We buy inspection equipment jointly for a group of water and power utilities, by public tender. Crews must look into service tunnels, dry culverts and the spaces under plant, and we want a small radio-controlled tracked chassis to carry a camera there.

1. Quantity: 300 a year. This is a mid-priced product: price counts, but so do years of rough use.
2. It carries a 4 kg camera set, which has its own battery, on a flat top with 130 x 200 mm clear. Crews lash the set down with 25 mm straps.
3. With everything that sticks out, it is at most 450 mm long, 370 mm wide and 140 mm high. It weighs at most 10 kg without the camera.
4. One person must be able to lift it loaded, with one hand, and pull it out of a niche sideways.
5. Loaded, it drives at 0.4 m/s or more and runs 4 hours on the level from one charge. Its supply is 12 V.
6. It turns on the spot. Loaded, it climbs short ramps of 30 degrees, and enters them from a level floor without grounding.
7. It rolls over loose stones and cables 5 mm high without a hard knock to the camera. Loaded, it keeps 20 mm clear under the hull.
8. It works in grit, splashes and puddles 15 mm deep.
9. A control on the machine stops both tracks, and so does loss of radio. Without power it must not run away on a ramp.
10. Our chargers end in two-pole GX16 plugs, used with the machine closed. The camera's aerial needs a 6.5 mm hole in the top, shut when not in use.
11. It travels in vans. The battery must stay in place under knocks of 10 g.
12. Our workshops use hand tools. Battery and electrics must be reached by undoing no more than six screws, and worn running gear must come off without opening the electrics. Bearings and fasteners must be catalogue sizes, so that spares can be tendered.

The designer's answer:

**Loads from the tunnel**

I allow 9 kg for the chassis. With the camera that makes 13 kg, or 128 N.

- Lifting: one handle takes 130 N.
- Ramp: 128 N x sin 30° = 64 N, or 32 N a track.
- Rough floor: one wheel pair may carry the whole 130 N.
- Shock in the drive: 3.4 N m at a sprocket, about a third above the motor's peak.

**Design decisions**

1. **The hull hangs between the tracks.** Both hull and tracks reach 93 mm above the floor, and the hull is 67 mm deep. A hull on top of the tracks would stand 93 + 67 = 160 mm high, over the 140 mm limit. Side by side, a 196 mm hull and 40 mm tracks at 260 mm centres make 300 mm.

2. **Each track has its own frame.** Arms and rollers could pivot in the hull walls, which saves four plates. But six pivots, six spring posts and three rollers would put 15 holes in each wall, and worn gear would open the hull. Instead, two 3 mm aluminium plates, 10 mm apart, carry the running gear. Six screws hold this frame to 24 mm stand-offs on clinched studs, and two pilots locate it.

3. **The track is short on the ground.** Nineteen links of 10 mm lie flat, so 190 mm of contact works against 260 mm between tracks. The links' rubber pads may grip with a friction of 0.9, and turning on the spot then takes 0.9 x 128 N x 190 mm / 4 = 5.5 N m, or 21 N a track. That is less than the ramp asks.

4. **The wheels are sprung.** Fixed wheels are cheaper, but the hull would then climb each stone. Each side has six trailing arms of 3 mm stainless steel, 23.5 mm long, on bronze bushes.
   - The fifth arm has the least upward travel: 23.5 x (cos 31.7° - cos 59.7°) = 8.1 mm. The payload uses an estimated 1.6 mm, which leaves 6.5 mm for a 5 mm stone.
   - The extension springs are of 1.3 mm wire on a 7.7 mm mean coil with 10.75 turns, about 5.1 N/mm.
   - The wheels are bare sealed bearings, 19 mm across, one on each side of the arm. The track's guide horns run between them.

5. **Spur gearmotors drive the rear sprockets.** Thirteen teeth at 10 mm pitch give a radius of 20.9 mm.
   - Speed: 230 rpm x 130 mm = 0.50 m/s.
   - Torque on the ramp: 32 N x 20.9 mm = 0.67 N m a side, about 1.1 N m with estimated track losses.
   - Available: 1.0 N m rated, 2.5 N m peak, so the ramp is for short climbs.
   - A worm gearbox would hold the ramp without power. At 45% efficiency instead of 75%, the level run would take about 87 W instead of 55 W, and 5.6 hours would become 3.6, less than the 4 asked for.

6. **The frame helps to carry the sprocket.** The gearbox's shaft ends 14 mm short of the track's middle. A steel hexagon on the shaft therefore reaches 5 mm into the sprocket's hub, and a 687 bearing on the frame carries the outer end.
   - At 3.4 N m the track pulls 163 N. The bearing takes about 98 N, against a static rating of some 500 N, and the shaft 65 N.
   - The hexagon slides and tilts, so the frame may sit 0.5 mm off the motor's axis.

7. **A screw tensions the track.** The idler's fork slides 9 mm in slots. This takes up 9 x (1 + cos 30°) = 17 mm of track, more than one link, so a worn track can lose a link. In reverse the pull passes round the idler, up to 2 x 163 = 326 N. A jack screw against a stand-off takes it, so it does not rest on clamp friction alone.

8. **The tub is folded and welded.** At 300 a year, casting or moulding tools are hard to repay. One strip of 2 mm 304 steel with five bends forms nose, floor and tail, and two flat walls are tabbed and welded to it. Aluminium would be lighter, but softens beside the welds, and by estimate steel stays within the mass limit, which weighing must confirm.

9. **The lid is hinged.** A loose lid would hang on the leads of its button, voltmeter and charging socket. Two M5 screws free the rear cover and two the nose; the lid then swings 110 degrees and rests past upright. Foam strips keep splashes out, and four floor drains let out what passes. The camera comes off first.

10. **Battery and electrics lie low.** The 12 V, 28 Ah pack sits on foam under a strap, between two welded stops. The two motors lie tail to tail with 42 mm between their cans for encoders and leads. Lamp leads run in clips along the floor, and the lid's leads hang in loops that let it open. The drive aerial stands outside the steel nose, because the hull would screen it.

**Making**

- Tub, lid, cover, stops and strap: laser cut and folded.
- Frame plates, finger guards, arms and toothed discs: laser cut. Bush and pin seats in the arms are reamed.
- Hubs, wheel spacers, pivot sleeves and bushes: turned.
- Hinge blocks: milled. Tension blocks and hexagons: sawn from bar. Springs: coiled.
- Controller board: etched, fitted with its parts and varnished.
- Handles: bent from oval aluminium bar, tapped M4.
- Bought: tracks of 82 zinc links with rubber pads, gearmotors, battery, receiver, bearings (607, 627, 687), lamps, deck fittings, stand-offs, plain spacers and fasteners.

**Assembly and service**

1. Weld and paint the tub, then fit rivet nuts, aerial and lamps.
2. Build each track frame lying on its outer face.
3. Fit motors, hexagons and stand-offs to the hull.
4. Slide each frame onto its pilots and hexagon, and drive six screws from outside. It comes off the same way, with the lid shut.
5. Fit board, receiver, battery, strap and tie bar, then lid and cover.
6. Wrap and pin the tracks, tension them and clamp the forks.

**Check against the brief**

- Quantity: met; no piece needs a mould, and the foam pieces and rubber lip take only small dies. Price: not costed. Years of rough use: not shown; brushes, springs and tracks need an endurance run.
- Clear top: met, 152 mm between the handles and over 250 mm long. Straps pass under the handles, which leave 23 mm.
- Size: met, 393 x 364 x 123 mm, and about 396 mm long with the idlers fully forward. Mass: 9.3 kg by estimate, and the strap and brake asked for below add some 0.3 kg, which brings it near the 10 kg limit and raises the loads above by up to 5%; to be weighed.
- One-hand lift: missed. The handle sees about 70 MPa in a straight lift, and the top handles are centred on the hull's length; 70 mm further forward, the tail would hang low. But each top handle stands 81 mm off the middle, so the machine hangs steeply askew from one hand and loads the handle sideways too. This and the lid sheet are to be tested. A carrying strap must join the handles over the camera, so that the hand pulls above the middle; its length and hooking points have to be worked out, and it comes off before driving, or it could fall into a track. Side handles serve for pulling out, against up to 0.9 x 128 N = 115 N, but their opening of 57 x 20 mm is tight for gloves; it must be tried, and enlarged if they don't fit.
- Speed: met at the pack's nominal voltage, about 0.50 x 11.1 / 12 = 0.46 m/s against 0.4. Near 9.6 V it drops to 0.40 m/s, so the cut-off must be set above that. Supply: met, 12 V. Turning on the spot: met by torque.
- Four hours: met by estimate. The pack holds 11.1 V x 28 Ah = 311 Wh, and 311 Wh / 55 W = 5.6 h. Cells of 2.5 Ah would cost less than these of 3.5 Ah, but would last 4.0 h, with no margin for an aged or cold pack. With an estimated 10 W for the brake asked for below, 311 Wh / 65 W = 4.8 h, so the pack may lose 16% before it falls short; to be tested.
- Ramp entry: met. The tail clears by 3.7 mm even with the sixth arm at its upper stop.
- Ramp climb: the torque is there for short climbs. 30 degrees needs friction of 0.58, which bare metal links may not reach, so the links have rubber pads. Their grip is to be tested. Tipping depends on where the camera sits, and is also to be tested.
- Stones: met by estimate with the camera over the middle, where 6.5 mm of travel is left. With it well forward, about 5.5 mm at the first arm is too close to 5 mm to call. The arms' end stops have no buffer, so larger stones will knock.
- Clearance: met by estimate with the camera over the middle, 24 mm. With it well forward, about 21 mm at the front of the floor is no sure pass. For this and for stones, the camera's foremost place must be worked out from weighed masses and marked, or the springs stiffened.
- Puddles: met for the hull on the level, whose floor stays about 21 mm up, over 15 mm of water. Splashes are to be tested. The wheel bearings run in the water and are wearing parts. Grit: open, as the arms' bushes have no seals; their wear is to be tested.
- Stopping: the deck button cuts and brakes both drives, and the receiver has a failsafe; to be tested.
- Ramp without power: missed, as there is no holding brake. Relays short the motors through resistors, and the robot creeps at an estimated 0.1 m/s; to be tested. A brake that a spring closes and power opens must hold the motors, ahead of their 30:1 gearboxes with 0.67 / 30 = 0.022 N m each. Two brakes would have only (42 - 2 x 9) / 2 = 12 mm each beside the encoders, so one between the cans must grip both motor tails; whether it fits there with the leads is still to be checked. The model below has neither this brake nor the carrying strap, and both must be in it before release.
- Charger and camera aerial: met, with a GX16 socket in the deck and a 6.5 mm hole that a rubber patch shuts from below.
- Van knocks: the battery is held in all directions, but the strap and stops have yet to be worked out for 10 g, 1.3 kg x 98 m/s² = 127 N; to be tested.
- Workshop: met, with four screws to the electrics and catalogue ball bearings and fasteners, but missed for the twelve arm bushes, which are turned to drawing and must become a catalogue size. The six bearings in the sprocket and idler hubs are bonded in, though, and need heat to change. Whether the workshops can do that must be asked; if not, the spare must be the whole hub.
- Behind each side handle a guard keeps fingers off the track, with an 8 mm hole for the key to the frame's screw there. The track stands 12 mm out from the frame, so with 3 mm of play and 2 mm of sheet the handle stands 17 mm off the frame; the width leaves (370 - 364) / 2 = 3 mm a side. Elsewhere the tracks are unguarded, so the side handles are for use with the power off. A warning beside them must say so; the model has none yet.

design.py (build123d, millimetres) builds the pieces and their assembly, and ends with product, the parts list, where each made piece names the folder of its shop programs. Its other words: bodies: what moves as one, the first standing still; joins: how the copies of a body hold; joints: a tree, each at 0 in the pose drawn; stops: copies that meet at the end of a range; couples: gears, screws, belts and cables; rolls: how it runs on the floor; springs: their two ends; cables: drawn only; order: each copy with the way it comes from, and how far; show: about six seconds of the product at work; along: threaded on before the wire is fixed; carries: the load of its use; yearly: how many are made in a year; spec: the ratings, loads, sizes and flows of such a product; drives: what moves each axis; tools: tool points with their payload. Part 1 of 2:

FILE: design.py
"""Tracked inspection chassis: a welded sheet-metal hull between two sprung track units."""

from collections import defaultdict
from math import acos, asin, atan2, cos, degrees, dist, pi, radians, sin, tan

from build123d import *

# x runs from nose to tail. Places in the side view are (x, z); y sizes count from the middle of the hull.

# ---- Hull
SHEET, BEND_R = 2, 2
HULL_HALF = 98
HULL_INSIDE = HULL_HALF - SHEET
DECK_Z = 93
UNDER_DECK = DECK_Z - SHEET
WALL_TOP = 89
BELLY_Z = 26
FLOOR_Z = BELLY_Z + SHEET
NOSE_X, COVER_X = -187, 188
RIVET_NUT_D, RIVET_NUT_HEAD, RIVET_NUT_SET, RIVET_NUT_THREAD = 7, (10, 1), 8.8, 5.5  # M5; its length once it is set
FLANGE_Z, TAIL_X = UNDER_DECK - RIVET_NUT_HEAD[1], COVER_X - SHEET - RIVET_NUT_HEAD[1]  # lid and cover are clamped on the nuts' heads
NOSE_FLANGE_X, TAIL_TOP = -165.5, 66
BELLY_LINE = [(NOSE_FLANGE_X, FLANGE_Z), (NOSE_X, FLANGE_Z), (NOSE_X, 57), (-128, BELLY_Z),
              (140, BELLY_Z), (TAIL_X, 44), (TAIL_X, TAIL_TOP)]  # outer face
TABS_X, TAB_LENGTH, TAB_PLAY = (-100, 100), 20, 0.2  # tabs locate the walls for welding
COVER_LINE = [(131.5, DECK_Z), (166, DECK_Z), (COVER_X, 71), (COVER_X, 46)]  # outer face
COVER_SCREW_Y, COVER_SCREW_Z = 52, 55
COVER_PLAY, HATCH_HOLE = 1, 6  # under the cover's sides, and round the M5 of lid and cover: room for the welded tub's errors
COVER_LAND_X, TAPE_W, TAPE_T = 135, 4, 1.5  # the cover lies on the walls up to here, and behind that on foam tape
DRAINS, DRAIN_D = [(x, y) for x in (-116, 128) for y in (-88, 88)], 4  # in the floor's four corners
TIE_BAR, TIE_BAR_D, TIE_BAR_THREAD, TIE_BAR_DRILL = (-134, 84), 8, 10.5, 13
LAMP_Y, LAMP_Z, LAMP_HOLE, LAMP_STEM = 74, 72, 10.3, 16
CLEAR = {2: 2.4, 3: 3.4, 4: 4.5, 5: 5.5}  # clearance holes
TAP_DRILL = {3: 2.5, 4: 3.3, 5: 4.2}
THREAD_PITCH = {2: 0.4, 3: 0.5, 4: 0.7, 5: 0.8}
CLINCH_HOLE = {"stud": 4, "stand-off": 4.2}
EDGE = 0.3  # lead-in on turned pieces

# ---- Lid
LID_HALF, SKIRT = 100.5, 9
LID_POINT_X, LID_CORNER_X, SKIRT_END_X, LID_END_X = -200, -191, 113.5, 129.5
LID_TONGUE_HALF, LID_POINT_R, SKIRT_NOTCH_R = 95.5, 40, 5.5
LID_SCREW = (-179.5, 77)
LID_PIVOT, LID_OPENS = (122, 86), 110  # with the rear cover off; with it on, the port's cap meets it at 76
LID_BUSH_D, LID_BUSH_LENGTH, LID_PIVOT_HOLE = 6, 2.8, 6.2
EAR_FOOT_X, EAR_X = 113.5, (117, 131)
HINGE_SCREWS = [(x, y) for x in (108, 123) for y in (55, 80)]
BLOCK_X, BLOCK_Y, BLOCK_T = (103.5, 126), (50.5, LID_TONGUE_HALF), 10
BLOCK_R, BLOCK_THREAD, BLOCK_DRILL = 2, 10.5, 12
SEAL_W, SEAL_R = 5, 1  # strips of closed-cell foam, squeezed by a third
SEAL, SEAL_T = (BLOCK_X[0] - NOSE_FLANGE_X, SEAL_W, SEAL_R), 3
END_SEAL, END_SEAL_T = (2 * HULL_INSIDE, SEAL_W, SEAL_R), 1.5
FLAP_X, FLAP, FLAP_BEAD = 130, (190, 7.5, 1), (1.5, 0.3)  # its bead presses on the rear cover from below
ROW_X = 108.5
BUTTON_Y, METER_Y, PORT_Y = 31, -3.5, -39
PANEL_HOLE = 16.2  # 16 mm push button and GX16 socket
PORT_PINS, PORT_DEPTH, CAP_RING_T = 7.6, 12, 1.5
BUTTON_TABS, BUTTON_DEPTH = [(0, 0), (-4, 0), (0, 4), (0, -4), (4, 0)], 33  # common, closing contact, ring, ring, opening contact
METER_WINDOW, METER_SCREWS, METER_DEPTH = (14.4, 23), 29, 5.7  # 0.36 inch display of three digits
ANTENNA, ANTENNA_HOLE = (87, 62.5), 6.5  # takes an SMA bulkhead
PATCH_D, PATCH_T = 18, 1  # a rubber patch shuts the hole from below until the user's camera link needs it

# ---- Handles, of oval bar
BAR_T, BAR_W, BAR_R, HANDLE_BEND = 7, 10, 3.4, 13
TOP_HANDLE, TOP_SPAN, TOP_RISE = (0, 81), 125, 26.5  # centred on the hull's length
SIDE_HANDLE, SIDE_SPAN, SIDE_RISE = (-4.5, 62), 64, 23.5
GUARD, GUARD_UP, GUARD_SPACER, GUARD_KEY_HOLE = (80, 56, 4), 4, 15, 8  # 3 off the track; it leaves the rollers and the pivots' screws free
HANDLE_THREAD, HANDLE_DRILL = 9.5, 11  # M4 in each foot

# ---- Track
TRACK_Y, TRACK_HALF = 130, 20
PITCH, PIN_D = 10, 1.5
KNUCKLE_R, TREAD, HORN = 1.8, 3, 4
TEETH, TOOTH_ROW = 13, 12.5
PITCH_R = PITCH / 2 / sin(pi / TEETH)
SPROCKET, IDLER = (162, 63.5), (-170, 63.5)
CORNER_AHEAD = 3.2  # the first pin on the floor lies so far ahead of the first road wheel
LINKS = {"floor": 19, "rise": 5, "rear ramp": 6, "sprocket": 5, "rear top": 12,
         "front ramp": 8, "idler": 6, "front top": 12, "middle top": 9}

# ---- Track frame; y sizes count from the middle of the track
PLATE, FRAME_GAP, PLATE_SPACER = 3, 10, 8
FRAME_HALF = FRAME_GAP / 2 + PLATE
END_PLATE_IN = FRAME_HALF + PLATE_SPACER
END_PLATE_OUT = END_PLATE_IN + PLATE
STANDOFF_FLATS, STANDOFF_LENGTH = 7, TRACK_Y - FRAME_HALF - HULL_HALF
PILOT_SCREW, PILOT_THREAD = (4, 14), 5.6  # two a side enter the inner plate's free handle holes
SPACER = {4: (8, 4.3), 5: (10, 5.3)}  # stock spacers for M4 and M5: outside, bore
# The guide horns run in the plates' planes: the top edge lies 6 or more under them, and the nose is cut back between roller and pivot
PLATE_TOP, PLATE_CORNER_R, PLATE_EAR_R = 76, 3, 6.5
PLATE_NOSE = [(-148, 73.5), (-148, 36), (-145, 33), (-131, 33), (-122.5, 24.5)]
PLATE_TAIL = [(153, 46), (146.5, 60), (142, 73)]
ROLLER_EAR = [(16, 0), (2.5, 7), (-2.5, 7), (-16, 0)]  # on the top edge, at each return roller
LOBE = [(-8, 2), (-4, -5), (11, -5), (15, 2)]  # the plate's lower edge round each pivot
PIVOT_HOLE, SPARE_HOLE, SPARE_HOLE_AT = 4.2, 2.5, (8.5, -1)
WHEEL = (7, 19, 6)  # bearing 607: bore, outside, width
ROLLER = (7, 22, 7)  # bearing 627
HUB_BEARING = (7, 14, 5)  # bearing 687
BOND_PLAY = 0.02  # for the retaining compound round a bonded ring
HUB_SEAT = HUB_BEARING[1] + BOND_PLAY
WHEEL_IN = 9
COLLAR_D, JOURNAL_D, SPIGOT, AXLE_BORE = 9, 6.99, 5.5, 5.2  # seats for inner rings of 7 mm bore
RETURN_ROLLERS = [(-57, 77.5), (47, 77.5)]
RAMP_ROLLER = (-143, 37.7)
WHEEL_Z = TREAD + KNUCKLE_R + WHEEL[1] / 2

# ---- Suspension
ARM_LENGTH, ARM_TOP, HOOK_R = 23.5, 15, 13.5
PIVOT_EYE, AXLE_EYE, PIN_EYE, HOOK_EYE = 7, 5.5, 4, 2.8  # radii of the arm's outline
SKID = 3  # the eye bulges forward: a kerb presses the track on it, and the horns stay 1 off the plates
PIN_ANGLE, HOOK_ANGLE = 53, 32  # on the arm, with its wheel plumb under the pivot
DROOP, BUMP = 10, 28
STOP_PIN, PIN_PRESS, ARC_SLOT = (4, 16), 0.02, 5
HOOK_HOLE, HOOK_MOUTH = 2, 3  # countersunk, so that no edge notches the spring's loop
PIVOT_D, PIVOT_BORE, BUSH_BORE, BUSH_D, BUSH_FLANGE, BUSH_LENGTH = 6.92, 4.1, 7, 9, 11, 9.7
BUSH_PRESS = 0.06  # closes the bore by 0.045
SPRING_D, SPRING_WIRE, SPRING_COILS, SPRING_FREE = 9, 1.3, 10.75, 27.6  # 5.1 N/mm, just taut at full droop; its loops stand crossed
POST_D, POST_GROOVE, POST_BEHIND = 6, (4.6, 2), 27
SPRING_SLOPES = [16] * 5 + [0]  # the sixth passes under the sprocket's hub
SPRING_FITTED = POST_BEHIND + (POST_GROOVE[0] + SPRING_WIRE) / 2  # one loop through the arm, the other round the post
FIRST_PIVOT, PIVOT_PITCH, PIVOT_RAKE = (-120.5, 29.5), 47, 1.2
LAST_PIVOT_Z, LAST_TRAIL = 38, 37  # the sixth wheel rides clear of the floor
PIVOTS = [(FIRST_PIVOT[0] + k * PIVOT_PITCH, FIRST_PIVOT[1] + k * PIVOT_RAKE if k < 5 else LAST_PIVOT_Z) for k in range(6)]
TRAILS = [degrees(acos((z - WHEEL_Z) / ARM_LENGTH)) for _, z in PIVOTS[:5]] + [LAST_TRAIL]
LOW_SCREWS = [(x + 27.5, z + 9) for x, z in PIVOTS[:4]]
MOUNTS = [(-105.5, 61), (-17, 71), (79, 70), LOW_SCREWS[0], LOW_SCREWS[3]]
TIES = LOW_SCREWS[1:3] + [(120, 69)]

# ---- End plates; their sizes count from the axle
END_NOSE_R, END_CORNER_R, WINDOW_R = 13, 4, 1.2
FORK_SCREWS, FORK_SPARE_HOLE = [(36, 5), (54.5, -9.5)], (52.5, 4.5)
FORK_TRAVEL = 9  # with a new track the idler stands at the back of its slots
TENSION_X, TENSION_BAR = (31, 59), (25, 10)  # a block on the inner fork plate is the nut of both clamp screws and of the jack screw
JACK_Z, JACK_LENGTH, JACK_THREAD = MOUNTS[0][1] - IDLER[1], 40, 10  # the jack screw's tip bears on the first stand-off
FORK_CORNERS, FORK_WINDOW = [(57, 11.5), (61.5, -22.5)], [(9, 0), (45, 0), (46, -12), (9, -2.5)]
REAR_SCREWS = [(-65, 4.5), (-28, 4.5), (-66, -27)]
REAR_CORNERS, REAR_WINDOW = [(-70.5, 12), (-71, -34)], [(-16, -1.5), (-56, -1.5), (-56, -17.5), (-16, -4.5)]
STUB_PILOT, STUB_HOLE, STUB_SEAT = 2.5, 7.2, HUB_BEARING[0] - BOND_PLAY
IDLER_SPIGOT, TUBE_D, TUBE_BORE = 7, 9.5, 7.1  # each axle half reaches through its bearing and centres the distance tube

# ---- Sprocket and idler
DISC_T, DISC_ROOT_R, TOOTH = 2, 18.5, [(18.4, 1.9), (20.3, 1.4), (22.5, 0.6)]  # radius, half width
DRUM_D, PILOT_D, DISC_BORE = 28, 16, 16.2
DRUM_HALF, HUB_HALF = TOOTH_ROW - DISC_T / 2, TOOTH_ROW + DISC_T / 2
TUBE_LENGTH = 2 * (HUB_HALF - HUB_BEARING[2])
DISC_SCREW_R, DISC_SCREW_ANGLES = 11, (0, 110, 250)  # uneven, so that both rows of teeth line up
DISC_THREAD, DISC_DRILL = 7, 9
HUB_RELIEF_D, HUB_RELIEF_DEPTH, NECK_END = 12, 24, -19
# The stub's bearing alone places the sprocket along its axis. A steel hexagon on the shaft's flat reaches 5 into its neck,
# slides there and tilts by 1.5 degrees, so the frame may stand 0.5 off the gearbox's axis.
DRIVER_FLATS, SOCKET_FLATS, SOCKET_DRILL, SOCKET_MOUTH = 11, 11.15, 11.2, 13
SET_SCREW, SET_SCREW_AT = (4, 4), 3.5  # from the flat's shoulder; it only keeps the hexagon on

# ---- Gearmotor: 37 mm spur gearbox, six M3 on 31 mm, 6 mm D shaft 7 mm off centre
GEARBOX_D, GEARBOX_LENGTH, SHAFT_OFFSET, OFFSET_ANGLE, GEARBOX_RING = 37, 24, 7, -30, 31
CAN_D, CAN_LENGTH, BOSS_D, BOSS_H = 36, 50, 12, 6
SHAFT_D, SHAFT_FLAT, SHAFT_LENGTH, FLAT_LENGTH = 6, 2.5, 21, 12
MOTOR_TAGS, ENCODER_SOCKET = 14, 13  # from the middle of the can
SHIM_D, SHIM_BORE, SHIM_T = 40, 21, 0.8  # the gearbox is clamped on a steel shim
GASKET_D, GASKET_T = 18, 1  # a rubber ring in the shim's bore
MOTOR_Y = HULL_INSIDE - SHIM_T

# ---- Inside the hull
BATTERY_X, BATTERY = -39, (114, 140, 40)
PAD, PAD_T, PAD_SQUEEZE = (96, 114, 5), 6, 2  # length, width, corner radius; soft sponge, which presses with about 170 N
SIDE_STOP_Y, SIDE_STOP_LENGTH, SIDE_STOP_FOOT, SIDE_STOP_HIGH = BATTERY[1] / 2 + 1, 60, 12, 18  # an angle at each end of the pack
BATTERY_Z = FLOOR_Z + PAD_T - PAD_SQUEEZE
STRAP_W, STRAP_PLAY, STRAP_FOOT, STUD_SPAN, STUD_LENGTH = 30, 2.5, 21, 146, 12
STUDS = [(BATTERY_X + way * STUD_SPAN / 2, 0) for way in (-1, 1)]
BOARD_X, BOARD, BOARD_Z = 90, (84, 150, 1.6), BELLY_Z + 8
BOARD_HOLES = [(x, y) for x in (-37, 37) for y in (-70, 70)] + [(-37, 22), (37, 0), (-37, -12)]
BOARD_R, BOARD_HOLE = 3, 3.2
DRIVER_X, DRIVER_Y, HEAT_PAD = 24, 31, (18, 32, 7)  # the board squeezes the pads by 1
SOCKETS = {"battery": (-35, 0), "charger": (-25, 39), "left motor": (37.5, -DRIVER_Y), "right motor": (37.5, DRIVER_Y),
           "left lamp": (-27, -68), "voltmeter": (-14.5, -68), "left encoder": (5, -59),
           "right lamp": (-27, 68), "receiver": (-14.5, 68), "button": (-1, 68), "right encoder": (5, 59)}
SOCKET_HEIGHT = {"battery": 15.6, "motor": 12, "charger": 10, "button": 6}
CLIPS_X, CLIP_Y, CLIP_WAY = (-110, -50, 10), 81, (5, 3)  # for the lamps' leads; the way is wide, high
LID_CLIPS = {"button": (89, 38), "voltmeter": (91, -20), "charger": (76, -24)}  # take the pull off the deck fittings' tags
CLIP_HIGH = 1 + CLIP_WAY[1] / 2
RECEIVER_AT, RECEIVER = (70, 62), (46, 24, 14)  # on the right wall
AERIAL_D, AERIAL_HIGH, AERIAL_STEM = 22, 9, 10  # outside the steel, between the lamps and under the lid's point, where no slope meets it


def polar(centre, radius, angle):
    return centre[0] + radius * cos(radians(angle)), centre[1] + radius * sin(radians(angle))


def shifted(points, by):
    return [(x + by[0], y + by[1]) for x, y in points]


def heading(a, b):
    return degrees(atan2(b[1] - a[1], b[0] - a[0]))


def inset(line, depth):
    """A bent line, moved square to its left by depth."""
    ways = [heading(a, b) for a, b in zip(line, line[1:])]
    turns = [(a, (b - a + 180) % 360 - 180) for a, b in zip(ways[:1] + ways, ways + ways[-1:])]
    return [polar(point, depth / cos(radians(turn / 2)), way + turn / 2 + 90) for point, (way, turn) in zip(line, turns)]


ROAD_WHEELS = [polar(pivot, ARM_LENGTH, trail - 90) for pivot, trail in zip(PIVOTS, TRAILS)]
HOOKS = [polar(pivot, HOOK_R, trail + HOOK_ANGLE) for pivot, trail in zip(PIVOTS, TRAILS)]
POSTS = [polar(hook, POST_BEHIND, slope) for hook, slope in zip(HOOKS, SPRING_SLOPES)]
HANDLE_FEET = [(SIDE_HANDLE[0] + way * SIDE_SPAN / 2, SIDE_HANDLE[1]) for way in (-1, 1)]
REAR_POINTS = shifted(REAR_SCREWS, SPROCKET)
STANDOFFS = MOUNTS + REAR_POINTS[1:2] + HANDLE_FEET
AERIAL_FACE = Plane((NOSE_X, 0, LAMP_Z), z_dir=(-1, 0, 0))
GEARBOX = polar(SPROCKET, -SHAFT_OFFSET, OFFSET_ANGLE)
GEARBOX_ANGLES = range(60, 360, 60)  # the sixth thread lies too near the boss for a screw head
MOTOR_SCREWS = [polar(GEARBOX, GEARBOX_RING / 2, OFFSET_ANGLE + angle) for angle in GEARBOX_ANGLES]
SHOULDER = polar(LID_PIVOT, LID_PIVOT[0] - SKIRT_END_X, 180 - LID_OPENS)  # the open lid's shoulders lie flat on a bevel of each ear
BEVEL = -tan(radians(LID_OPENS - 90))
EAR = [(EAR_FOOT_X, WALL_TOP), (EAR_X[0], DECK_Z), (SHOULDER[0] + (DECK_Z - SHOULDER[1]) / BEVEL, DECK_Z),
       (EAR_X[1], SHOULDER[1] + BEVEL * (EAR_X[1] - SHOULDER[0])), (EAR_X[1], UNDER_DECK)]
BELLY_MIDDLE, COVER_MIDDLE = inset(BELLY_LINE, SHEET / 2), inset(COVER_LINE, -SHEET / 2)
STRAP_SIDE, STRAP_TOP = BATTERY[0] / 2 + STRAP_PLAY + SHEET / 2, BATTERY_Z + BATTERY[2] + SHEET / 2
STRAP_HALF = [(STRAP_SIDE, STRAP_TOP), (STRAP_SIDE, FLOOR_Z + SHEET / 2), (STRAP_SIDE + STRAP_FOOT, FLOOR_Z + SHEET / 2)]
STRAP_MIDDLE = [(-x, z) for x, z in STRAP_HALF[::-1]] + STRAP_HALF
SIDE_STOP_MIDDLE = [(-SIDE_STOP_FOOT, SHEET / 2), (SHEET / 2, SHEET / 2), (SHEET / 2, SIDE_STOP_HIGH)]


# ---- The way of the track round its wheels

def run(pins, links, way):
    """Adds a straight run of links to a row of pins."""
    pins += [polar(pins[-1], PITCH * (k + 1), way) for k in range(links)]


def run_past(pins, links, wheel, d, turn):
    """A run that touches a wheel; turn is 1 if the track goes round it anticlockwise."""
    run(pins, links, heading(pins[-1], wheel) - turn * degrees(asin((d / 2 + KNUCKLE_R) / dist(pins[-1], wheel))))


def run_round(pins, links, wrapped, centre, turn):
    """A run up to a toothed wheel, and the links that lie on it. Gives the angle of its first tooth."""
    length, far = links * PITCH, dist(pins[-1], centre)
    run(pins, links, heading(pins[-1], centre) - turn * degrees(acos((length**2 + far**2 - PITCH_R**2) / (2 * length * far))))
    start, step = heading(centre, pins[-1]), turn * 360 / TEETH
    pins += [polar(centre, PITCH_R, start + step * (k + 1)) for k in range(wrapped)]
    return start + step / 2


def lay_track():
    """All pins clockwise, and the angles at which sprocket and idler mesh with them."""
    rear = [(ROAD_WHEELS[0][0] - CORNER_AHEAD, TREAD)]
    front = rear[:]
    run(rear, LINKS["floor"], 0)
    run_past(rear, LINKS["rise"], ROAD_WHEELS[-1], WHEEL[1], 1)
    sprocket_turn = run_round(rear, LINKS["rear ramp"], LINKS["sprocket"], SPROCKET, 1)
    run_past(rear, LINKS["rear top"], RETURN_ROLLERS[1], ROLLER[1], 1)
    idler_turn = run_round(front, LINKS["front ramp"], LINKS["idler"], IDLER, -1)
    run_past(front, LINKS["front top"], RETURN_ROLLERS[0], ROLLER[1], -1)
    step, way = dist(front[-1], rear[-1]) / LINKS["middle top"], heading(front[-1], rear[-1])
    middle = [polar(front[-1], step * k, way) for k in range(1, LINKS["middle top"])]
    return front + middle + rear[:0:-1], sprocket_turn, idler_turn


TRACK_PINS, SPROCKET_TURN, IDLER_TURN = lay_track()
UP, DOWN = (Align.CENTER, Align.CENTER, Align.MIN), (Align.CENTER, Align.CENTER, Align.MAX)


# ---- Sketches and features that several pieces share

def holes(d, points):
    """Cuts round holes in the sketch that is being drawn."""
    with Locations(*points):
        Circle(d / 2, mode=Mode.SUBTRACT)


def rounded(points, radius):
    with BuildSketch() as outline:
        with BuildLine():
            FilletPolyline(*points, radius=radius, close=True)
        make_face()
    return outline.sketch


def lever(a, ra, b, rb):
    """Two circles and the web between their common tangents."""
    way, spread = heading(a, b), degrees(acos((ra - rb) / dist(a, b)))
    with BuildSketch() as outline:
        Polygon(polar(a, ra, way - spread), polar(b, rb, way - spread), polar(b, rb, way + spread), polar(a, ra, way + spread), align=None)
        for centre, radius in ((a, ra), (b, rb)):
            with Locations(centre):
                Circle(radius)
    return outline.sketch


def folded(middle, thickness=SHEET, radius=BEND_R + SHEET / 2):
    """The section of a bent sheet, from the corners of its middle line."""
    with BuildSketch() as section:
        with BuildLine():
            FilletPolyline(*middle, radius=radius)
        trace(line_width=thickness)
    return section.sketch


def tapped_hole(size, thread, drill):
    """A blind tapped hole down from z = 0, with the drill's point."""
    core = TAP_DRILL[size] / 2
    with BuildPart() as hole:
        Cylinder(size / 2, thread, align=DOWN)
        Cylinder(core, drill, align=DOWN)
        with Locations((0, 0, -drill)):
            Cone(0, core, 0.6 * core, align=DOWN)
    return hole.part


def hexagon(flats, length):
    """A hexagon bar on z = 0 with turned ends, its flats across y."""
    corner = flats / 2 / cos(radians(30))
    with BuildPart() as bar:
        Cylinder(corner + 0.1, length, align=UP)
        chamfer(bar.edges().filter_by(GeomType.CIRCLE), corner + 0.1 - flats / 2 + EDGE)
        with BuildSketch():
            RegularPolygon(corner, 6)
        extrude(amount=length, mode=Mode.INTERSECT)
    return bar.part


def end_edges(part):
    rounds = part.edges().filter_by(GeomType.CIRCLE).group_by(Axis.Z)
    return rounds[0] + rounds[-1]


# ---- Hull

def make_hull_wall():
    _, top, tail, _ = inset(COVER_LINE, -SHEET - COVER_PLAY)
    outline = [*BELLY_LINE[:6], tail, top, (COVER_LAND_X, top[1]), (COVER_LAND_X, UNDER_DECK), *EAR[::-1], (NOSE_FLANGE_X, WALL_TOP)]
    with BuildPart() as wall:
        with BuildSketch() as side:
            Polygon(*outline, align=None)
            bends = outline[1:8]
            fillet([v for v in side.vertices() if any(dist((v.X, v.Y), corner) < 0.01 for corner in bends)], BEND_R + SHEET)
            with Locations(*[(x, BELLY_Z) for x in TABS_X]):
                Rectangle(TAB_LENGTH + TAB_PLAY, 2 * SHEET, mode=Mode.SUBTRACT)
            holes(CLINCH_HOLE["stud"], STANDOFFS)
            holes(CLEAR[4], [TIE_BAR])
            holes(CLEAR[3], MOTOR_SCREWS)
            holes(BOSS_D + 0.3, [SPROCKET])
            holes(LID_PIVOT_HOLE, [LID_PIVOT])
        extrude(amount=SHEET / 2, both=True)
    return wall.part


def make_belly():
    """Nose flange, nose, floor and tail in one strip."""
    with BuildPart() as belly:
        with BuildSketch(Plane.XZ):
            add(folded(BELLY_MIDDLE))
        extrude(amount=HULL_INSIDE, both=True)
        with Locations(*[(x, 0, BELLY_Z) for x in TABS_X]):
            Box(TAB_LENGTH, 2 * HULL_HALF, SHEET, align=UP)
        with BuildSketch(Plane.XY.offset(BELLY_Z)):
            with Locations(*STUDS):
                Circle(CLINCH_HOLE["stud"] / 2)
            with Locations(*shifted(BOARD_HOLES, (BOARD_X, 0))):
                Circle(CLINCH_HOLE["stand-off"] / 2)
            with Locations(*DRAINS):
                Circle(DRAIN_D / 2)
        extrude(amount=SHEET, mode=Mode.SUBTRACT)
        with Locations(AERIAL_FACE):
            Hole(LAMP_HOLE / 2, SHEET)
        for side in (-1, 1):
            with Locations((LID_SCREW[0], side * LID_SCREW[1], FLANGE_Z)):
                Hole(RIVET_NUT_D / 2, SHEET)
            with Locations(Plane((NOSE_X, side * LAMP_Y, LAMP_Z), z_dir=(-1, 0, 0))):
                Hole(LAMP_HOLE / 2, SHEET)
            with Locations(Plane((TAIL_X, side * COVER_SCREW_Y, COVER_SCREW_Z), z_dir=(1, 0, 0))):
                Hole(RIVET_NUT_D / 2, SHEET)
    return belly.part


def make_rear_cover():
    with BuildPart() as cover:
        with BuildSketch(Plane.XZ):
            add(folded(COVER_MIDDLE))
        extrude(amount=LID_HALF, both=True)
        with Locations(*[Plane((COVER_X, side * COVER_SCREW_Y, COVER_SCREW_Z), z_dir=(1, 0, 0)) for side in (-1, 1)]):
            Hole(HATCH_HOLE / 2, SHEET)
    return cover.part


def lid_top():
    """The flat of the deck between its two bends, with all its holes."""
    flat_half = LID_HALF - SHEET - BEND_R
    half = [(LID_CORNER_X, flat_half), (SKIRT_END_X, flat_half), (SKIRT_END_X, LID_TONGUE_HALF), (LID_END_X, LID_TONGUE_HALF)]
    with BuildSketch() as top:
        Polygon((LID_POINT_X, 0), *[(x, -y) for x, y in half], *half[::-1], align=None)
        fillet(top.vertices().sort_by(Axis.X)[0], LID_POINT_R)
        for side in (-1, 1):
            holes(HATCH_HOLE, [(LID_SCREW[0], side * LID_SCREW[1])])
            holes(CLEAR[4], [(TOP_HANDLE[0] + way * TOP_SPAN / 2, side * TOP_HANDLE[1]) for way in (-1, 1)])
            holes(CLEAR[3], [(x, side * y) for x, y in HINGE_SCREWS])
            holes(CLEAR[2], [(ROW_X, METER_Y + side * METER_SCREWS / 2)])
        holes(PANEL_HOLE, [(ROW_X, BUTTON_Y), (ROW_X, PORT_Y)])
        holes(ANTENNA_HOLE, [ANTENNA])
        with Locations((ROW_X, METER_Y)):
            Rectangle(*METER_WINDOW, mode=Mode.SUBTRACT)
    return top.sketch


def make_lid():
    y, z, hem = LID_HALF - SHEET / 2, DECK_Z - SHEET / 2, DECK_Z - SKIRT
    with BuildPart() as lid:
        with BuildSketch(Plane.YZ.offset(LID_CORNER_X)):
            add(folded([(-y, hem), (-y, z), (y, z), (y, hem)]))
            Rectangle(2 * (LID_HALF - SHEET - BEND_R), 3 * DECK_Z, mode=Mode.SUBTRACT)
        extrude(amount=SKIRT_END_X - LID_CORNER_X)
        with BuildSketch(Plane.XZ):
            with Locations(TIE_BAR):
                Circle(SKIRT_NOTCH_R)
        extrude(amount=LID_HALF, both=True, mode=Mode.SUBTRACT)
        with BuildSketch(Plane.XY.offset(UNDER_DECK)):
            add(lid_top())
        extrude(amount=SHEET)
    return lid.part


def make_hinge_block():
    """Its origin is where the lid's axis leaves it; turned over, it serves the other side."""
    origin = (-LID_PIVOT[0], -BLOCK_Y[1])
    with BuildPart() as block:
        with BuildSketch():
            add(rounded(shifted([(BLOCK_X[i], BLOCK_Y[j]) for i, j in ((0, 0), (1, 0), (1, 1), (0, 1))], origin), BLOCK_R))
            holes(3, shifted(HINGE_SCREWS, origin))
        extrude(amount=BLOCK_T / 2, both=True)
        with Locations(Plane((0, 0, 0), z_dir=(0, 1, 0))):
            add(tapped_hole(4, BLOCK_THREAD, BLOCK_DRILL), mode=Mode.SUBTRACT)
    return block.part


def make_handle(span, rise):
    with BuildPart() as handle:
        with BuildLine(Plane.XZ):
            FilletPolyline((-span / 2, 0), (-span / 2, rise), (span / 2, rise), (span / 2, 0), radius=HANDLE_BEND)
        with BuildSketch():
            with Locations((-span / 2, 0)):
                RectangleRounded(BAR_T, BAR_W, BAR_R)
        sweep()
        with Locations(*[Plane((way * span / 2, 0, 0), z_dir=(0, 0, -1)) for way in (-1, 1)]):
            add(tapped_hole(4, HANDLE_THREAD, HANDLE_DRILL), mode=Mode.SUBTRACT)
    return handle.part


def make_top_handle():
    return make_handle(TOP_SPAN, TOP_RISE)


def make_side_handle():
    return make_handle(SIDE_SPAN, SIDE_RISE)


def make_finger_guard():
    """Between side handle and track; its sizes count from the middle of the handle."""
    with BuildPart() as guard:
        with BuildSketch():
            with Locations((0, GUARD_UP)):
                RectangleRounded(*GUARD)
            holes(CLEAR[4], [(way * SIDE_SPAN / 2, 0) for way in (-1, 1)])
            holes(GUARD_KEY_HOLE, shifted(MOUNTS[1:2], (-SIDE_HANDLE[0], -SIDE_HANDLE[1])))
        extrude(amount=SHEET / 2, both=True)
    return guard.part


def make_tie_bar():
    with BuildPart() as bar:
        Cylinder(TIE_BAR_D / 2, 2 * HULL_INSIDE)
        chamfer(end_edges(bar.part), EDGE)
        with Locations(*[Plane((0, 0, way * HULL_INSIDE), z_dir=(0, 0, way)) for way in (-1, 1)]):
            add(tapped_hole(4, TIE_BAR_THREAD, TIE_BAR_DRILL), mode=Mode.SUBTRACT)
    return bar.part


def make_battery_strap():
    with BuildPart() as strap:
        with BuildSketch(Plane.XZ):
            add(folded(STRAP_MIDDLE))
        extrude(amount=STRAP_W / 2, both=True)
        with Locations(*[(way * STUD_SPAN / 2, 0, FLOOR_Z + SHEET) for way in (-1, 1)]):
            Hole(CLEAR[5] / 2, SHEET)
    return strap.part


def make_battery_stop():
    with BuildPart() as stop:
        with BuildSketch(Plane.XZ):
            add(folded(SIDE_STOP_MIDDLE))
        extrude(amount=SIDE_STOP_LENGTH / 2, both=True)
    return stop.part


def make_foam(outline, thickness):
    with BuildPart() as foam:
        with BuildSketch():
            RectangleRounded(*outline)
        extrude(amount=thickness)
    return foam.part


def make_battery_pad():
    return make_foam(PAD, PAD_T)


def make_lid_seal():
    return make_foam(SEAL, SEAL_T)


def make_end_seal():
    return make_foam(END_SEAL, END_SEAL_T)


def flap_section():
    (_, width, thick), (bead, rise) = FLAP, FLAP_BEAD
    edge = width / 2
    return [(-edge, 0), (edge, 0), (edge, thick + rise), (edge - bead, thick + rise), (edge - bead - rise, thick), (-edge, thick)]


def make_seam_flap():
    with BuildPart() as flap:
        with BuildSketch(Plane.YZ):
            Polygon(*flap_section(), align=None)
        extrude(amount=FLAP[0] / 2, both=True)
    return flap.part


def make_aerial_patch():
    with BuildPart() as patch:
        Cylinder(PATCH_D / 2, PATCH_T, align=UP)
    return patch.part


def make_motor_gasket():
    with BuildPart() as ring:
        Cylinder(GASKET_D / 2, GASKET_T, align=UP)
        Hole(BOSS_D / 2)
    return ring.part


def make_motor_shim():
    with BuildPart() as shim:
        with BuildSketch():
            with Locations((-SHAFT_OFFSET, 0)):
                Circle(SHIM_D / 2)
            holes(SHIM_BORE, [(0, 0)])
            holes(CLEAR[3], [polar((-SHAFT_OFFSET, 0), GEARBOX_RING / 2, angle) for angle in GEARBOX_ANGLES])
        extrude(amount=SHIM_T)
    return shim.part


def make_controller_board():
    with BuildPart() as board:
        with BuildSketch():
            RectangleRounded(BOARD[0], BOARD[1], BOARD_R)
            holes(BOARD_HOLE, BOARD_HOLES)
        extrude(amount=BOARD[2])
    return board.part


# ---- Track frame

def make_side_plate():
    lobes = [point for pivot in PIVOTS for point in shifted(LOBE, pivot)]
    ears = [point for x, _ in RETURN_ROLLERS[::-1] for point in shifted(ROLLER_EAR, (x, PLATE_TOP))]
    pin_r = STOP_PIN[0] / 2
    end_play = degrees((ARC_SLOT / 2 - pin_r) / ARM_TOP)
    with BuildPart() as plate:
        with BuildSketch():
            add(rounded(PLATE_NOSE + lobes[2:] + PLATE_TAIL + ears, PLATE_CORNER_R))
            with Locations(REAR_POINTS[2]):
                Circle(PLATE_EAR_R)
            holes(CLEAR[4], MOUNTS + TIES + REAR_POINTS)
            holes(PIVOT_HOLE, PIVOTS + HANDLE_FEET)
            holes(SPARE_HOLE, shifted(PIVOTS, SPARE_HOLE_AT))
            holes(CLEAR[3], POSTS)
            holes(AXLE_BORE, RETURN_ROLLERS + [RAMP_ROLLER])
            with Locations(*shifted(FORK_SCREWS + [FORK_SPARE_HOLE], (IDLER[0] - FORK_TRAVEL / 2, IDLER[1]))):
                SlotOverall(FORK_TRAVEL + 4, PIVOT_HOLE, mode=Mode.SUBTRACT)
            for pivot, trail in zip(PIVOTS, TRAILS):
                with BuildLine(mode=Mode.PRIVATE):
                    swing = CenterArc(pivot, ARM_TOP, trail + PIN_ANGLE - DROOP + end_play, DROOP + BUMP - 2 * end_play)
                SlotArc(swing, ARC_SLOT, mode=Mode.SUBTRACT)
        extrude(amount=PLATE / 2, both=True)
    return plate.part


def tapered_plate(corners, window):
    """An end plate: a round nose about the axle, two corners and a window."""
    upper, lower = corners
    way = 1 if upper[0] > 0 else -1
    touch = [polar((0, 0), END_NOSE_R, heading((0, 0), corner) + turn * degrees(acos(END_NOSE_R / dist((0, 0), corner))))
             for corner, turn in ((upper, way), (lower, -way))]
    with BuildSketch() as outline:
        with BuildLine():
            FilletPolyline(touch[0], upper, lower, touch[1], radius=END_CORNER_R)
            ThreePointArc(touch[1], (-way * END_NOSE_R, 0), touch[0])
        make_face()
        add(rounded(window, WINDOW_R), mode=Mode.SUBTRACT)
    return outline.sketch


def make_fork_plate():
    with BuildPart() as plate:
        with BuildSketch():
            add(tapered_plate(FORK_CORNERS, FORK_WINDOW))
            holes(AXLE_BORE, [(0, 0)])
            holes(CLEAR[4], FORK_SCREWS + [FORK_SPARE_HOLE])
        extrude(amount=PLATE / 2, both=True)
    return plate.part


def make_rear_end_plate():
    with BuildPart() as plate:
        with BuildSketch():
            add(tapered_plate(REAR_CORNERS, REAR_WINDOW))
            holes(STUB_HOLE, [(0, 0)])
            holes(CLEAR[4], REAR_SCREWS)
        extrude(amount=PLATE / 2, both=True)
    return plate.part


def make_tension_block():
    """Flat bar; its sizes count from the idler's axle, like the fork plate's."""
    with BuildPart() as block:
        with Locations((TENSION_X[0], JACK_Z)):
            Box(TENSION_X[1] - TENSION_X[0], *TENSION_BAR, align=(Align.MIN, Align.CENTER, Align.CENTER))
        with Locations(*FORK_SCREWS):
            Hole(2)
        with Locations(Plane((TENSION_X[0], JACK_Z, 0), z_dir=(-1, 0, 0))):
            CounterBoreHole(2, CLEAR[4] / 2, TENSION_X[1] - TENSION_X[0] - JACK_THREAD)
    return block.part


def make_arm():
    pivot, skid, axle = (0, 0), (-SKID, 0), (0, -ARM_LENGTH)
    pin, hook = polar(pivot, ARM_TOP, PIN_ANGLE), polar(pivot, HOOK_R, HOOK_ANGLE)
    with BuildPart() as arm:
        with BuildSketch():
            for eye in (pivot, skid):
                add(lever(eye, PIVOT_EYE, axle, AXLE_EYE))
                add(lever(eye, PIVOT_EYE, pin, PIN_EYE))
            add(lever(pivot, PIVOT_EYE, hook, HOOK_EYE))
            add(lever(pin, PIN_EYE, hook, HOOK_EYE))
            holes(BUSH_D, [pivot])
            holes(AXLE_BORE, [axle])
            holes(STOP_PIN[0] - PIN_PRESS, [pin])
        extrude(amount=PLATE / 2, both=True)
        with Locations(*[Plane((*hook, way * PLATE / 2), z_dir=(0, 0, way)) for way in (-1, 1)]):
            CounterSinkHole(HOOK_HOLE / 2, HOOK_MOUTH / 2, PLATE, counter_sink_angle=90)
    return arm.part


def make_sleeve(d, bore, length, edge=EDGE):
    with BuildPart() as sleeve:
        Cylinder(d / 2, length, align=UP)
        chamfer(end_edges(sleeve.part), edge)
        Hole(bore / 2)
    return sleeve.part


def make_pivot_sleeve():
    return make_sleeve(PIVOT_D, PIVOT_BORE, FRAME_GAP)


def make_lid_bush():
    return make_sleeve(LID_BUSH_D, PIVOT_BORE, LID_BUSH_LENGTH)


def make_idler_tube():
    """Between the two inner rings, so that the bolt doesn't load the balls."""
    return make_sleeve(TUBE_D, TUBE_BORE, TUBE_LENGTH)


def make_spring_post():
    with BuildPart() as post:
        add(make_sleeve(POST_D, 3, FRAME_GAP))
        with BuildSketch(Plane.XY.offset(FRAME_GAP / 2)):
            Circle(POST_D)
            Circle(POST_GROOVE[0] / 2, mode=Mode.SUBTRACT)
        extrude(amount=POST_GROOVE[1] / 2, both=True, mode=Mode.SUBTRACT)
    return post.part


def make_shouldered(collar_d, collar, spigot_d, spigot, bore):
    """A collar on z = 0, and a spigot above it."""
    with BuildPart() as bush:
        Cylinder(collar_d / 2, collar, align=UP)
        Cylinder(spigot_d / 2, collar + spigot, align=UP)
        chamfer(end_edges(bush.part), EDGE)
        Hole(bore / 2)
    return bush.part


def make_arm_bush():
    return make_shouldered(BUSH_FLANGE, (BUSH_LENGTH - PLATE) / 2, BUSH_D + BUSH_PRESS, (BUSH_LENGTH + PLATE) / 2, BUSH_BORE)


def make_wheel_spacer():
    return make_shouldered(COLLAR_D, WHEEL_IN - PLATE / 2, JOURNAL_D, SPIGOT, AXLE_BORE)


def make_roller_collar():
    return make_shouldered(COLLAR_D, WHEEL_IN - FRAME_HALF, JOURNAL_D, SPIGOT, AXLE_BORE)


def make_idler_axle():
    """One of two halves; the bolt's pull goes through their collars, the inner rings and the tube, at about 110 MPa."""
    return make_shouldered(COLLAR_D, END_PLATE_IN - HUB_HALF, JOURNAL_D, IDLER_SPIGOT, AXLE_BORE)


def make_stub_axle():
    """Tapped through; the screw's pull strains the thin wall round it with about 35 MPa."""
    collar = END_PLATE_IN - HUB_HALF
    with BuildPart() as stub:
        with Locations((0, 0, -STUB_PILOT)):
            Cylinder(STUB_SEAT / 2, STUB_PILOT + collar + HUB_BEARING[2], align=UP)
        chamfer(end_edges(stub.part), EDGE)
        Cylinder(COLLAR_D / 2, collar, align=UP)
        Hole(2.5)
    return stub.part


def make_spring():
    with BuildPart() as spring:
        Cylinder(SPRING_D / 2, SPRING_FITTED, align=UP)
        Hole(SPRING_D / 2 - SPRING_WIRE)
    return spring.part


# ---- Sprocket and idler

DISC_SCREWS = [polar((0, 0), DISC_SCREW_R, angle) for angle in DISC_SCREW_ANGLES]


def make_toothed_disc():
    (root, root_half), (flank, flank_half), (tip, tip_half) = TOOTH
    with BuildPart() as disc:
        with BuildSketch(mode=Mode.PRIVATE) as tooth:
            with BuildLine():
                ThreePointArc((root - 0.1, root_half), (flank, flank_half), (tip, tip_half))
                ThreePointArc((root - 0.1, -root_half), (flank, -flank_half), (tip, -tip_half))
                Line((tip, -tip_half), (tip, tip_half))
                Line((root - 0.1, -root_half), (root - 0.1, root_half))
            make_face()
        with BuildSketch():
            Circle(DISC_ROOT_R)
            with PolarLocations(0, TEETH):
                add(tooth.sketch)
            holes(DISC_BORE, [(0, 0)])
            holes(CLEAR[3], DISC_SCREWS)
        extrude(amount=DISC_T / 2, both=True)
    return disc.part


def make_hub(inner_end):
    """A drum with a pilot for each disc, and the screw holes in both faces."""
    with BuildPart() as hub:
        with Locations((0, 0, inner_end)):
            Cylinder(PILOT_D / 2, HUB_HALF - inner_end, align=UP)
        chamfer(end_edges(hub.part), EDGE)
        Cylinder(DRUM_D / 2, 2 * DRUM_HALF)
        chamfer(hub.edges().filter_by(GeomType.CIRCLE).group_by(SortBy.RADIUS)[-1], EDGE)
        with Locations(*[Plane((x, y, way * DRUM_HALF), z_dir=(0, 0, way)) for x, y in DISC_SCREWS for way in (-1, 1)]):
            add(tapped_hole(3, DISC_THREAD, DISC_DRILL), mode=Mode.SUBTRACT)
    return hub.part


def bearing_seat():
    with BuildPart() as seat:
        Cylinder(HUB_SEAT / 2, HUB_BEARING[2], align=DOWN)
        Cone(HUB_SEAT / 2, HUB_SEAT / 2 + EDGE, EDGE, align=DOWN)
    return seat.part


def make_sprocket_hub():
    with BuildPart() as hub:
        add(make_hub(NECK_END))
        Hole(SOCKET_DRILL / 2)
        with Locations((0, 0, HUB_HALF)):
            add(bearing_seat(), mode=Mode.SUBTRACT)
            Cylinder(HUB_RELIEF_D / 2, HUB_RELIEF_DEPTH, align=DOWN, mode=Mode.SUBTRACT)
        with Locations((0, 0, HUB_HALF - HUB_RELIEF_DEPTH)):
            Cone(0, HUB_RELIEF_D / 2, 0.3 * HUB_RELIEF_D, align=DOWN, mode=Mode.SUBTRACT)
        with Locations((0, 0, NECK_END)):
            Cone(SOCKET_MOUTH / 2, 0, SOCKET_MOUTH / 2, align=UP, mode=Mode.SUBTRACT)
        with BuildSketch(Plane.XY.offset(NECK_END)):
            RegularPolygon(SOCKET_FLATS / 2, 6, major_radius=False)
        extrude(amount=HUB_HALF - HUB_RELIEF_DEPTH - NECK_END, mode=Mode.SUBTRACT)
    return hub.part


def make_hex_driver():
    """Its broached D bore stands on the shoulder of the shaft's flat."""
    with BuildPart() as driver:
        add(hexagon(DRIVER_FLATS, FLAT_LENGTH))
        with BuildSketch():
            Circle(SHAFT_D / 2)
            with Locations((0, SHAFT_FLAT)):
                Rectangle(SHAFT_D, SHAFT_D, align=(Align.CENTER, Align.MIN), mode=Mode.SUBTRACT)
        extrude(amount=FLAT_LENGTH, mode=Mode.SUBTRACT)
        with Locations(Plane((0, 0, SET_SCREW_AT), z_dir=(0, 1, 0))):
            Cylinder(SET_SCREW[0] / 2, DRIVER_FLATS, align=UP, mode=Mode.SUBTRACT)
    return driver.part


def make_idler_hub():
    with BuildPart() as hub:
        add(make_hub(-HUB_HALF))
        Hole(HUB_RELIEF_D / 2)
        with Locations(*[Plane((0, 0, way * HUB_HALF), z_dir=(0, 0, way)) for way in (-1, 1)]):
            add(bearing_seat(), mode=Mode.SUBTRACT)
    return hub.part


# ---- Bought units

def make_track_link():
    """From its front pin's axis along x, tread up, with its rear pin."""
    gap, deck = KNUCKLE_R + 0.3, 1.4
    plan = [(gap, 7), (-gap, 7), (-gap, 15.3), (gap, 15.3), (PITCH - 1.2, TRACK_HALF), (PITCH + 0.8, TRACK_HALF),
            (PITCH + gap, 17.5), (PITCH + gap, 15.5), (PITCH - gap, 15.5), (PITCH - gap, 6.8), (PITCH + gap, 6.8)]
    pad = [(2.5, 7.1), (1.3, 9), (0.1, 14.6), (0.6, 15.3), (PITCH - gap, 6.8), (PITCH + 0.9, 6.8)]
    with BuildPart() as link:
        with BuildSketch(Plane.XZ):
            with Locations((0, 0), (PITCH, 0)):
                Circle(KNUCKLE_R)
            with Locations((0, -KNUCKLE_R)):
                Rectangle(PITCH, KNUCKLE_R + deck, align=(Align.MIN, Align.MIN))
            holes(PIN_D + 0.1, [(0, 0)])
        extrude(amount=TRACK_HALF, both=True)
        with BuildSketch():
            Polygon(*[(x, -y) for x, y in plan], *plan[::-1], align=None)
            with Locations((PITCH / 2, -TOOTH_ROW), (PITCH / 2, TOOTH_ROW)):
                Rectangle(4.2, DISC_T + 1, mode=Mode.SUBTRACT)
        extrude(amount=TREAD, both=True, mode=Mode.INTERSECT)
        with BuildSketch(Plane.XY.offset(1)):  # the tread is a rubber pad, bonded on by the maker
            Polygon(*[(x, -y) for x, y in pad], *pad[::-1], align=None)
            with Locations((PITCH, -17.75), (PITCH, 17.75)):
                Rectangle(1.4, 4.5)
        extrude(amount=TREAD - 1)
        with BuildSketch(Plane.XY.offset(deck)):
            for side in (-1, 1):
                Polygon(*[(x, side * y) for x, y in ((4.6, 16), (8, 16), (8, 18.4))][::side], align=None)
        extrude(amount=-1, mode=Mode.SUBTRACT)
        with Locations((6.3, 0, TREAD)):
            Cone(0, 0.9, 0.6, align=DOWN, mode=Mode.SUBTRACT)
        with BuildSketch(Plane.XY.offset(-KNUCKLE_R)):  # guide horns
            with Locations((PITCH / 2, -7), (PITCH / 2, 7)):
                Rectangle(4, 3)
        extrude(amount=HORN, dir=(0, 0, -1), taper=14)
        with Locations((PITCH, 0, 0)):
            Cylinder(PIN_D / 2, 2 * TRACK_HALF, rotation=(90, 0, 0))
    return link.part


def make_track():
    link = make_track_link()
    ends = zip(TRACK_PINS, TRACK_PINS[1:] + TRACK_PINS[:1])
    return Compound([Pos(a[0], 0, a[1]) * Rot(0, -heading(a, b), 0) * link for a, b in ends])


def ring_split(size):
    return size[0] + 0.32 * (size[1] - size[0])


def make_inner_ring(size):
    with BuildPart() as ring:
        Cylinder(ring_split(size) / 2, size[2], align=UP)
        Hole(size[0] / 2)
    return ring.part


def make_outer_ring(size):
    """With its seals."""
    with BuildPart() as ring:
        Cylinder(size[1] / 2, size[2], align=UP)
        chamfer(end_edges(ring.part), 0.3)
        with Locations((0, 0, 0), (0, 0, size[2])):
            Cylinder(0.42 * size[1], 0.8, mode=Mode.SUBTRACT)
        Hole(ring_split(size) / 2 + 0.03)
    return ring.part


def make_gearmotor():
    end = -GEARBOX_LENGTH - CAN_LENGTH
    with BuildPart() as motor:
        with Locations((-SHAFT_OFFSET, 0, 0)):
            Cylinder(GEARBOX_D / 2, GEARBOX_LENGTH, align=DOWN)
            Cylinder(CAN_D / 2, -end, align=DOWN)
        fillet(motor.edges().filter_by(GeomType.CIRCLE).group_by(Axis.Z)[0], 1.5)
        with Locations((-SHAFT_OFFSET, 0, -GEARBOX_LENGTH - 10)):
            Cylinder(CAN_D / 2 + 1, 30, align=DOWN)  # flux ring
        with Locations((-SHAFT_OFFSET, 0, 0)):
            with PolarLocations(GEARBOX_RING / 2, 6):
                Hole(1.5, 4)
        Cylinder(BOSS_D / 2, BOSS_H, align=UP)
        Hole(SHAFT_D / 2 + 0.02, BOSS_H)
        with Locations((-SHAFT_OFFSET, 0, end)):
            Cylinder(6.5, 9, align=DOWN)  # rear bearing and encoder magnet
            with Locations((0, -MOTOR_TAGS, 0), (0, MOTOR_TAGS, 0)):
                Box(4.8, 0.6, 7, align=DOWN)  # terminals
            with Locations((0, 0, -2.5)):
                Cylinder(CAN_D / 2 - 1, 1.6, align=DOWN)  # encoder board
            with Locations((-ENCODER_SOCKET, 0, -4)):
                Box(7, 10, 5, align=DOWN)  # its socket
    return motor.part


def make_gearmotor_shaft():
    with BuildPart() as shaft:
        with Locations((0, 0, 0.1 - BOSS_H)):
            Cylinder(SHAFT_D / 2 - 0.01, SHAFT_LENGTH + BOSS_H - 0.1, align=UP)
        chamfer(shaft.edges().group_by(Axis.Z)[-1], 0.5)
        with Locations((0, SHAFT_FLAT + 1, SHAFT_LENGTH)):
            Box(SHAFT_D, 2, FLAT_LENGTH, align=DOWN, mode=Mode.SUBTRACT)
    return shaft.part


def make_battery():
    with BuildPart() as battery:
        Box(*BATTERY, align=UP)
        fillet(battery.edges().filter_by(Axis.Y), 8)
    return battery.part


def make_receiver():
    with BuildPart() as receiver:
        with BuildSketch():
            RectangleRounded(RECEIVER[0], RECEIVER[1], 2)
        extrude(amount=RECEIVER[2])
        with Locations((-RECEIVER[0] / 2 + 6, 0, RECEIVER[2])):
            Box(8, 18, 5, align=DOWN, mode=Mode.SUBTRACT)  # well for the servo plugs
    return receiver.part


def make_aerial():
    with BuildPart() as aerial:
        Cylinder(AERIAL_D / 2, AERIAL_HIGH, align=UP)
        fillet(aerial.edges().group_by(Axis.Z)[-1], 3)
        Cylinder(5, AERIAL_STEM, align=DOWN)
    return aerial.part


def make_cover_seal():
    """As it sticks under the cover, round both bends."""
    (_, z), *corners = inset(COVER_LINE, -SHEET - TAPE_T / 2)
    with BuildPart() as tape:
        with BuildSketch(Plane.XZ):
            add(folded([(COVER_LAND_X, z), *corners], TAPE_T, BEND_R - TAPE_T / 2))
        extrude(amount=TAPE_W / 2, both=True)
    return tape.part


def make_lamp():
    with BuildPart() as lamp:
        Cylinder(11.5, 7, align=UP)
        chamfer(lamp.edges().group_by(Axis.Z)[-1], 1)
        Cylinder(5, LAMP_STEM, align=DOWN)
        with Locations((0, 0, 7)):
            Hole(9, 3)
    return lamp.part


def make_lamp_lens():
    with BuildPart() as lens:
        with Locations((0, 0, 4)):
            Cylinder(9, 5, align=UP)
        fillet(lens.edges().group_by(Axis.Z)[-1], 1.8)
    return lens.part


def make_hex_nut(thread, flats, height, seat=0, play=0):
    with BuildPart() as nut:
        with BuildSketch(Plane.XY.offset(seat)):
            RegularPolygon(flats / 2, 6, major_radius=False)
            Circle(thread / 2 + play, mode=Mode.SUBTRACT)
        extrude(amount=height)
    return nut.part


def make_button_body():
    with BuildPart() as body:
        Cylinder(9, 2, align=UP)
        chamfer(body.edges().sort_by(Axis.Z)[-1], 0.8)
        Cylinder(8, 15, align=DOWN)
        Cylinder(7, 26, align=DOWN)
        with Locations(*[(x, y, -26) for x, y in BUTTON_TABS]):
            Box(0.5, 2.8, 7, align=DOWN)
        with Locations(*[(x, y, -31) for x, y in BUTTON_TABS]):
            Cylinder(0.6, 1, rotation=(0, 90, 0), mode=Mode.SUBTRACT)
        with Locations((0, 0, 2)):
            CounterBoreHole(6.1, 7.2, 0.25, 5.1)
    return body.part


def make_button():
    with BuildPart() as button:
        with Locations((0, 0, -0.5)):
            Cylinder(6, 2.8, align=UP)
        fillet(button.edges().sort_by(Axis.Z)[-1], 0.25)
    return button.part

def make_voltmeter():
    """z = 0 is the underside of the deck."""
    with BuildPart() as meter:
        with Locations((0, 0, -4.5)):
            Box(METER_WINDOW[0] - 0.4, METER_WINDOW[1] - 0.4, 7, align=UP)
            Box(15, METER_SCREWS + 5, METER_DEPTH - 4.5, align=DOWN)
        with Locations((0, -METER_SCREWS / 2, 0), (0, METER_SCREWS / 2, 0)):
            Cylinder(2.2, 4.5, align=DOWN)
            Hole(1.1, METER_DEPTH)
        with BuildSketch(Plane.XY.offset(2.5)):  # three digits of seven segments
            with GridLocations(0, 7.3, 1, 3):
                with GridLocations(4.2, 0, 3, 1):
                    Rectangle(0.9, 3.2)
                with GridLocations(4.2, 4.4, 2, 2):
                    Rectangle(3.1, 0.9)
        extrude(amount=-0.3, mode=Mode.SUBTRACT)
    return meter.part


def make_charging_socket():
    """The shell of a GX16; z = 0 is the underside of the deck."""
    with BuildPart() as shell:
        Cylinder(8, 11.5, align=UP)
        chamfer(shell.faces().sort_by(Axis.Z)[-1].edges(), 0.4)
        Cylinder(9.5, 2.5, align=DOWN)
        Cylinder(8, 7.5, align=DOWN)
        Hole(6.6)
        with Locations((0, 6.6, 0)):
            Box(2.2, 1.2, 12.5, align=UP, mode=Mode.SUBTRACT)  # slot for the plug's key
    return shell.part


def make_charging_insert():
    with BuildPart() as insert:
        with Locations((0, 0, -7.5)):
            Cylinder(6.62, 8.5, align=UP)
        with PolarLocations(PORT_PINS / 2, 2):
            Hole(1)
    return insert.part


def make_charging_pins():
    with BuildPart() as pins:
        with Locations((0, 0, -PORT_DEPTH)), PolarLocations(PORT_PINS / 2, 2):
            Cylinder(1, 21.5, align=UP)
            Cylinder(0.64, 4, align=UP, mode=Mode.SUBTRACT)  # solder cups
        chamfer(pins.faces().group_by(Axis.Z)[-1].edges(), 0.4)
    return pins.part


def make_cap_ring():
    """Keeps the cap on the socket."""
    with BuildPart() as ring:
        Cylinder(9.5, CAP_RING_T, align=UP)
        Hole(8)
    return ring.part


def make_port_cap():
    with BuildPart() as cap:
        with Locations((0, 0, 3.6)):
            Cylinder(9.5, 8.4, align=UP)
        with Locations((0, 0, 12)):
            Cylinder(11, 2, align=DOWN)
        fillet(cap.edges().group_by(Axis.Z)[-1], 0.8)
        with BuildSketch(Plane.XY.offset(12)):
            Circle(8)
            Circle(7, mode=Mode.SUBTRACT)
        extrude(amount=-0.5, mode=Mode.SUBTRACT)
        with Locations((3.5, 10.5, 10)):
            Cylinder(3, 1.5, align=UP)  # tab for a finger
        with BuildSketch(Plane.XZ):  # strap down to the ring
            with Locations((-9.5, 3.2)):
                Ellipse(2.6, 3.2)
                Ellipse(1.6, 2, mode=Mode.SUBTRACT)
                Rectangle(6, 8, align=(Align.MIN, Align.CENTER), mode=Mode.SUBTRACT)
        extrude(amount=2, both=True)
        with Locations((-9, 0, 5.2)):
            Box(1.2, 4, 1.2, align=UP)
        Cylinder(8, 9.6, align=UP, mode=Mode.SUBTRACT)
    return cap.part


def make_cable_clip():
    wide, high = CLIP_WAY
    with BuildPart() as clip:
        with BuildSketch():
            RectangleRounded(13, 13, 1.5)
        extrude(amount=1)
        with BuildSketch(Plane.YZ):
            with Locations((0, CLIP_HIGH)):
                RectangleRounded(wide + 2, high + 2, 1.5)
                Rectangle(wide, high, mode=Mode.SUBTRACT)
        extrude(amount=2.5, both=True)
    return clip.part


def make_heat_pad():
    with BuildPart() as pad:
        Box(*HEAT_PAD, align=UP)
    return pad.part


# ---- Standard parts

KEY = {2: 1.5, 3: 2.5, 4: 3, 5: 4}
WASHER = {4: (4.3, 9, 0.8), 5: (5.3, 10, 1)}


def make_cap_screw(d, length):
    """ISO 4762."""
    with BuildPart() as screw:
        Cylinder({2: 3.8, 3: 5.5, 4: 7, 5: 8.5}[d] / 2, d, align=UP)
        Cylinder(d / 2, length, align=DOWN)
        chamfer(end_edges(screw.part), d / 10)
        with BuildSketch(Plane.XY.offset(d)):
            RegularPolygon(KEY[d] / 2, 6, major_radius=False)
        extrude(amount=-0.55 * d, mode=Mode.SUBTRACT)
    return screw.part


def make_button_screw(d, length):
    """ISO 7380."""
    head, high = 0.95 * d, 0.55 * d
    with BuildPart() as screw:
        with BuildSketch(Plane.XZ):
            with BuildLine():
                Polyline((0.45 * d, high), (0, high), (0, -length), (0.4 * d, -length), (d / 2, 0.1 * d - length), (d / 2, 0), (head, 0), (head, 0.08 * d))
                RadiusArc((head, 0.08 * d), (0.45 * d, high), -1.1 * d)
            make_face()
        revolve(axis=Axis.Z)
        with BuildSketch(Plane.XY.offset(high)):
            RegularPolygon((d + 1) / 4, 6, major_radius=False)
        extrude(amount=-0.35 * d, mode=Mode.SUBTRACT)
    return screw.part


def make_hex_screw(d, length):
    """ISO 4017."""
    with BuildPart() as screw:
        Cylinder(d / 2, length, align=DOWN)
        chamfer(screw.edges().group_by(Axis.Z)[0], 0.12 * d)
        add(hexagon(*{4: (7, 2.8)}[d]))
    return screw.part


def make_set_screw():
    """ISO 4026."""
    d, length = SET_SCREW
    with BuildPart() as screw:
        Cylinder(d / 2, length, align=DOWN)
        chamfer(screw.edges().group_by(Axis.Z)[0], 0.12 * d)
        with BuildSketch():
            RegularPolygon(d / 4, 6, major_radius=False)
        extrude(amount=-0.39 * length, mode=Mode.SUBTRACT)
    return screw.part


def make_lock_nut(d):
    """ISO 10511."""
    flats, metal, high = {4: (7, 3.2, 5), 5: (8, 4.7, 6.2)}[d]
    with BuildPart() as nut:
        add(make_hex_nut(d, flats, metal))
        with Locations((0, 0, metal)):
            Cone(flats / 2 - 0.2, flats / 2 - 0.7, high - metal, align=UP)
        Hole(d / 2)
    return nut.part


def make_washer(d):
    """ISO 7089."""
    bore, outside, thickness = WASHER[d]
    with BuildPart() as washer:
        Cylinder(outside / 2, thickness, align=UP)
        Hole(bore / 2)
    return washer.part


def make_stop_pin():
    """ISO 2338, m6."""
    d, length = STOP_PIN
    with BuildPart() as pin:
        Cylinder(d / 2, length, align=UP)
        chamfer(end_edges(pin.part), d / 10)
    return pin.part
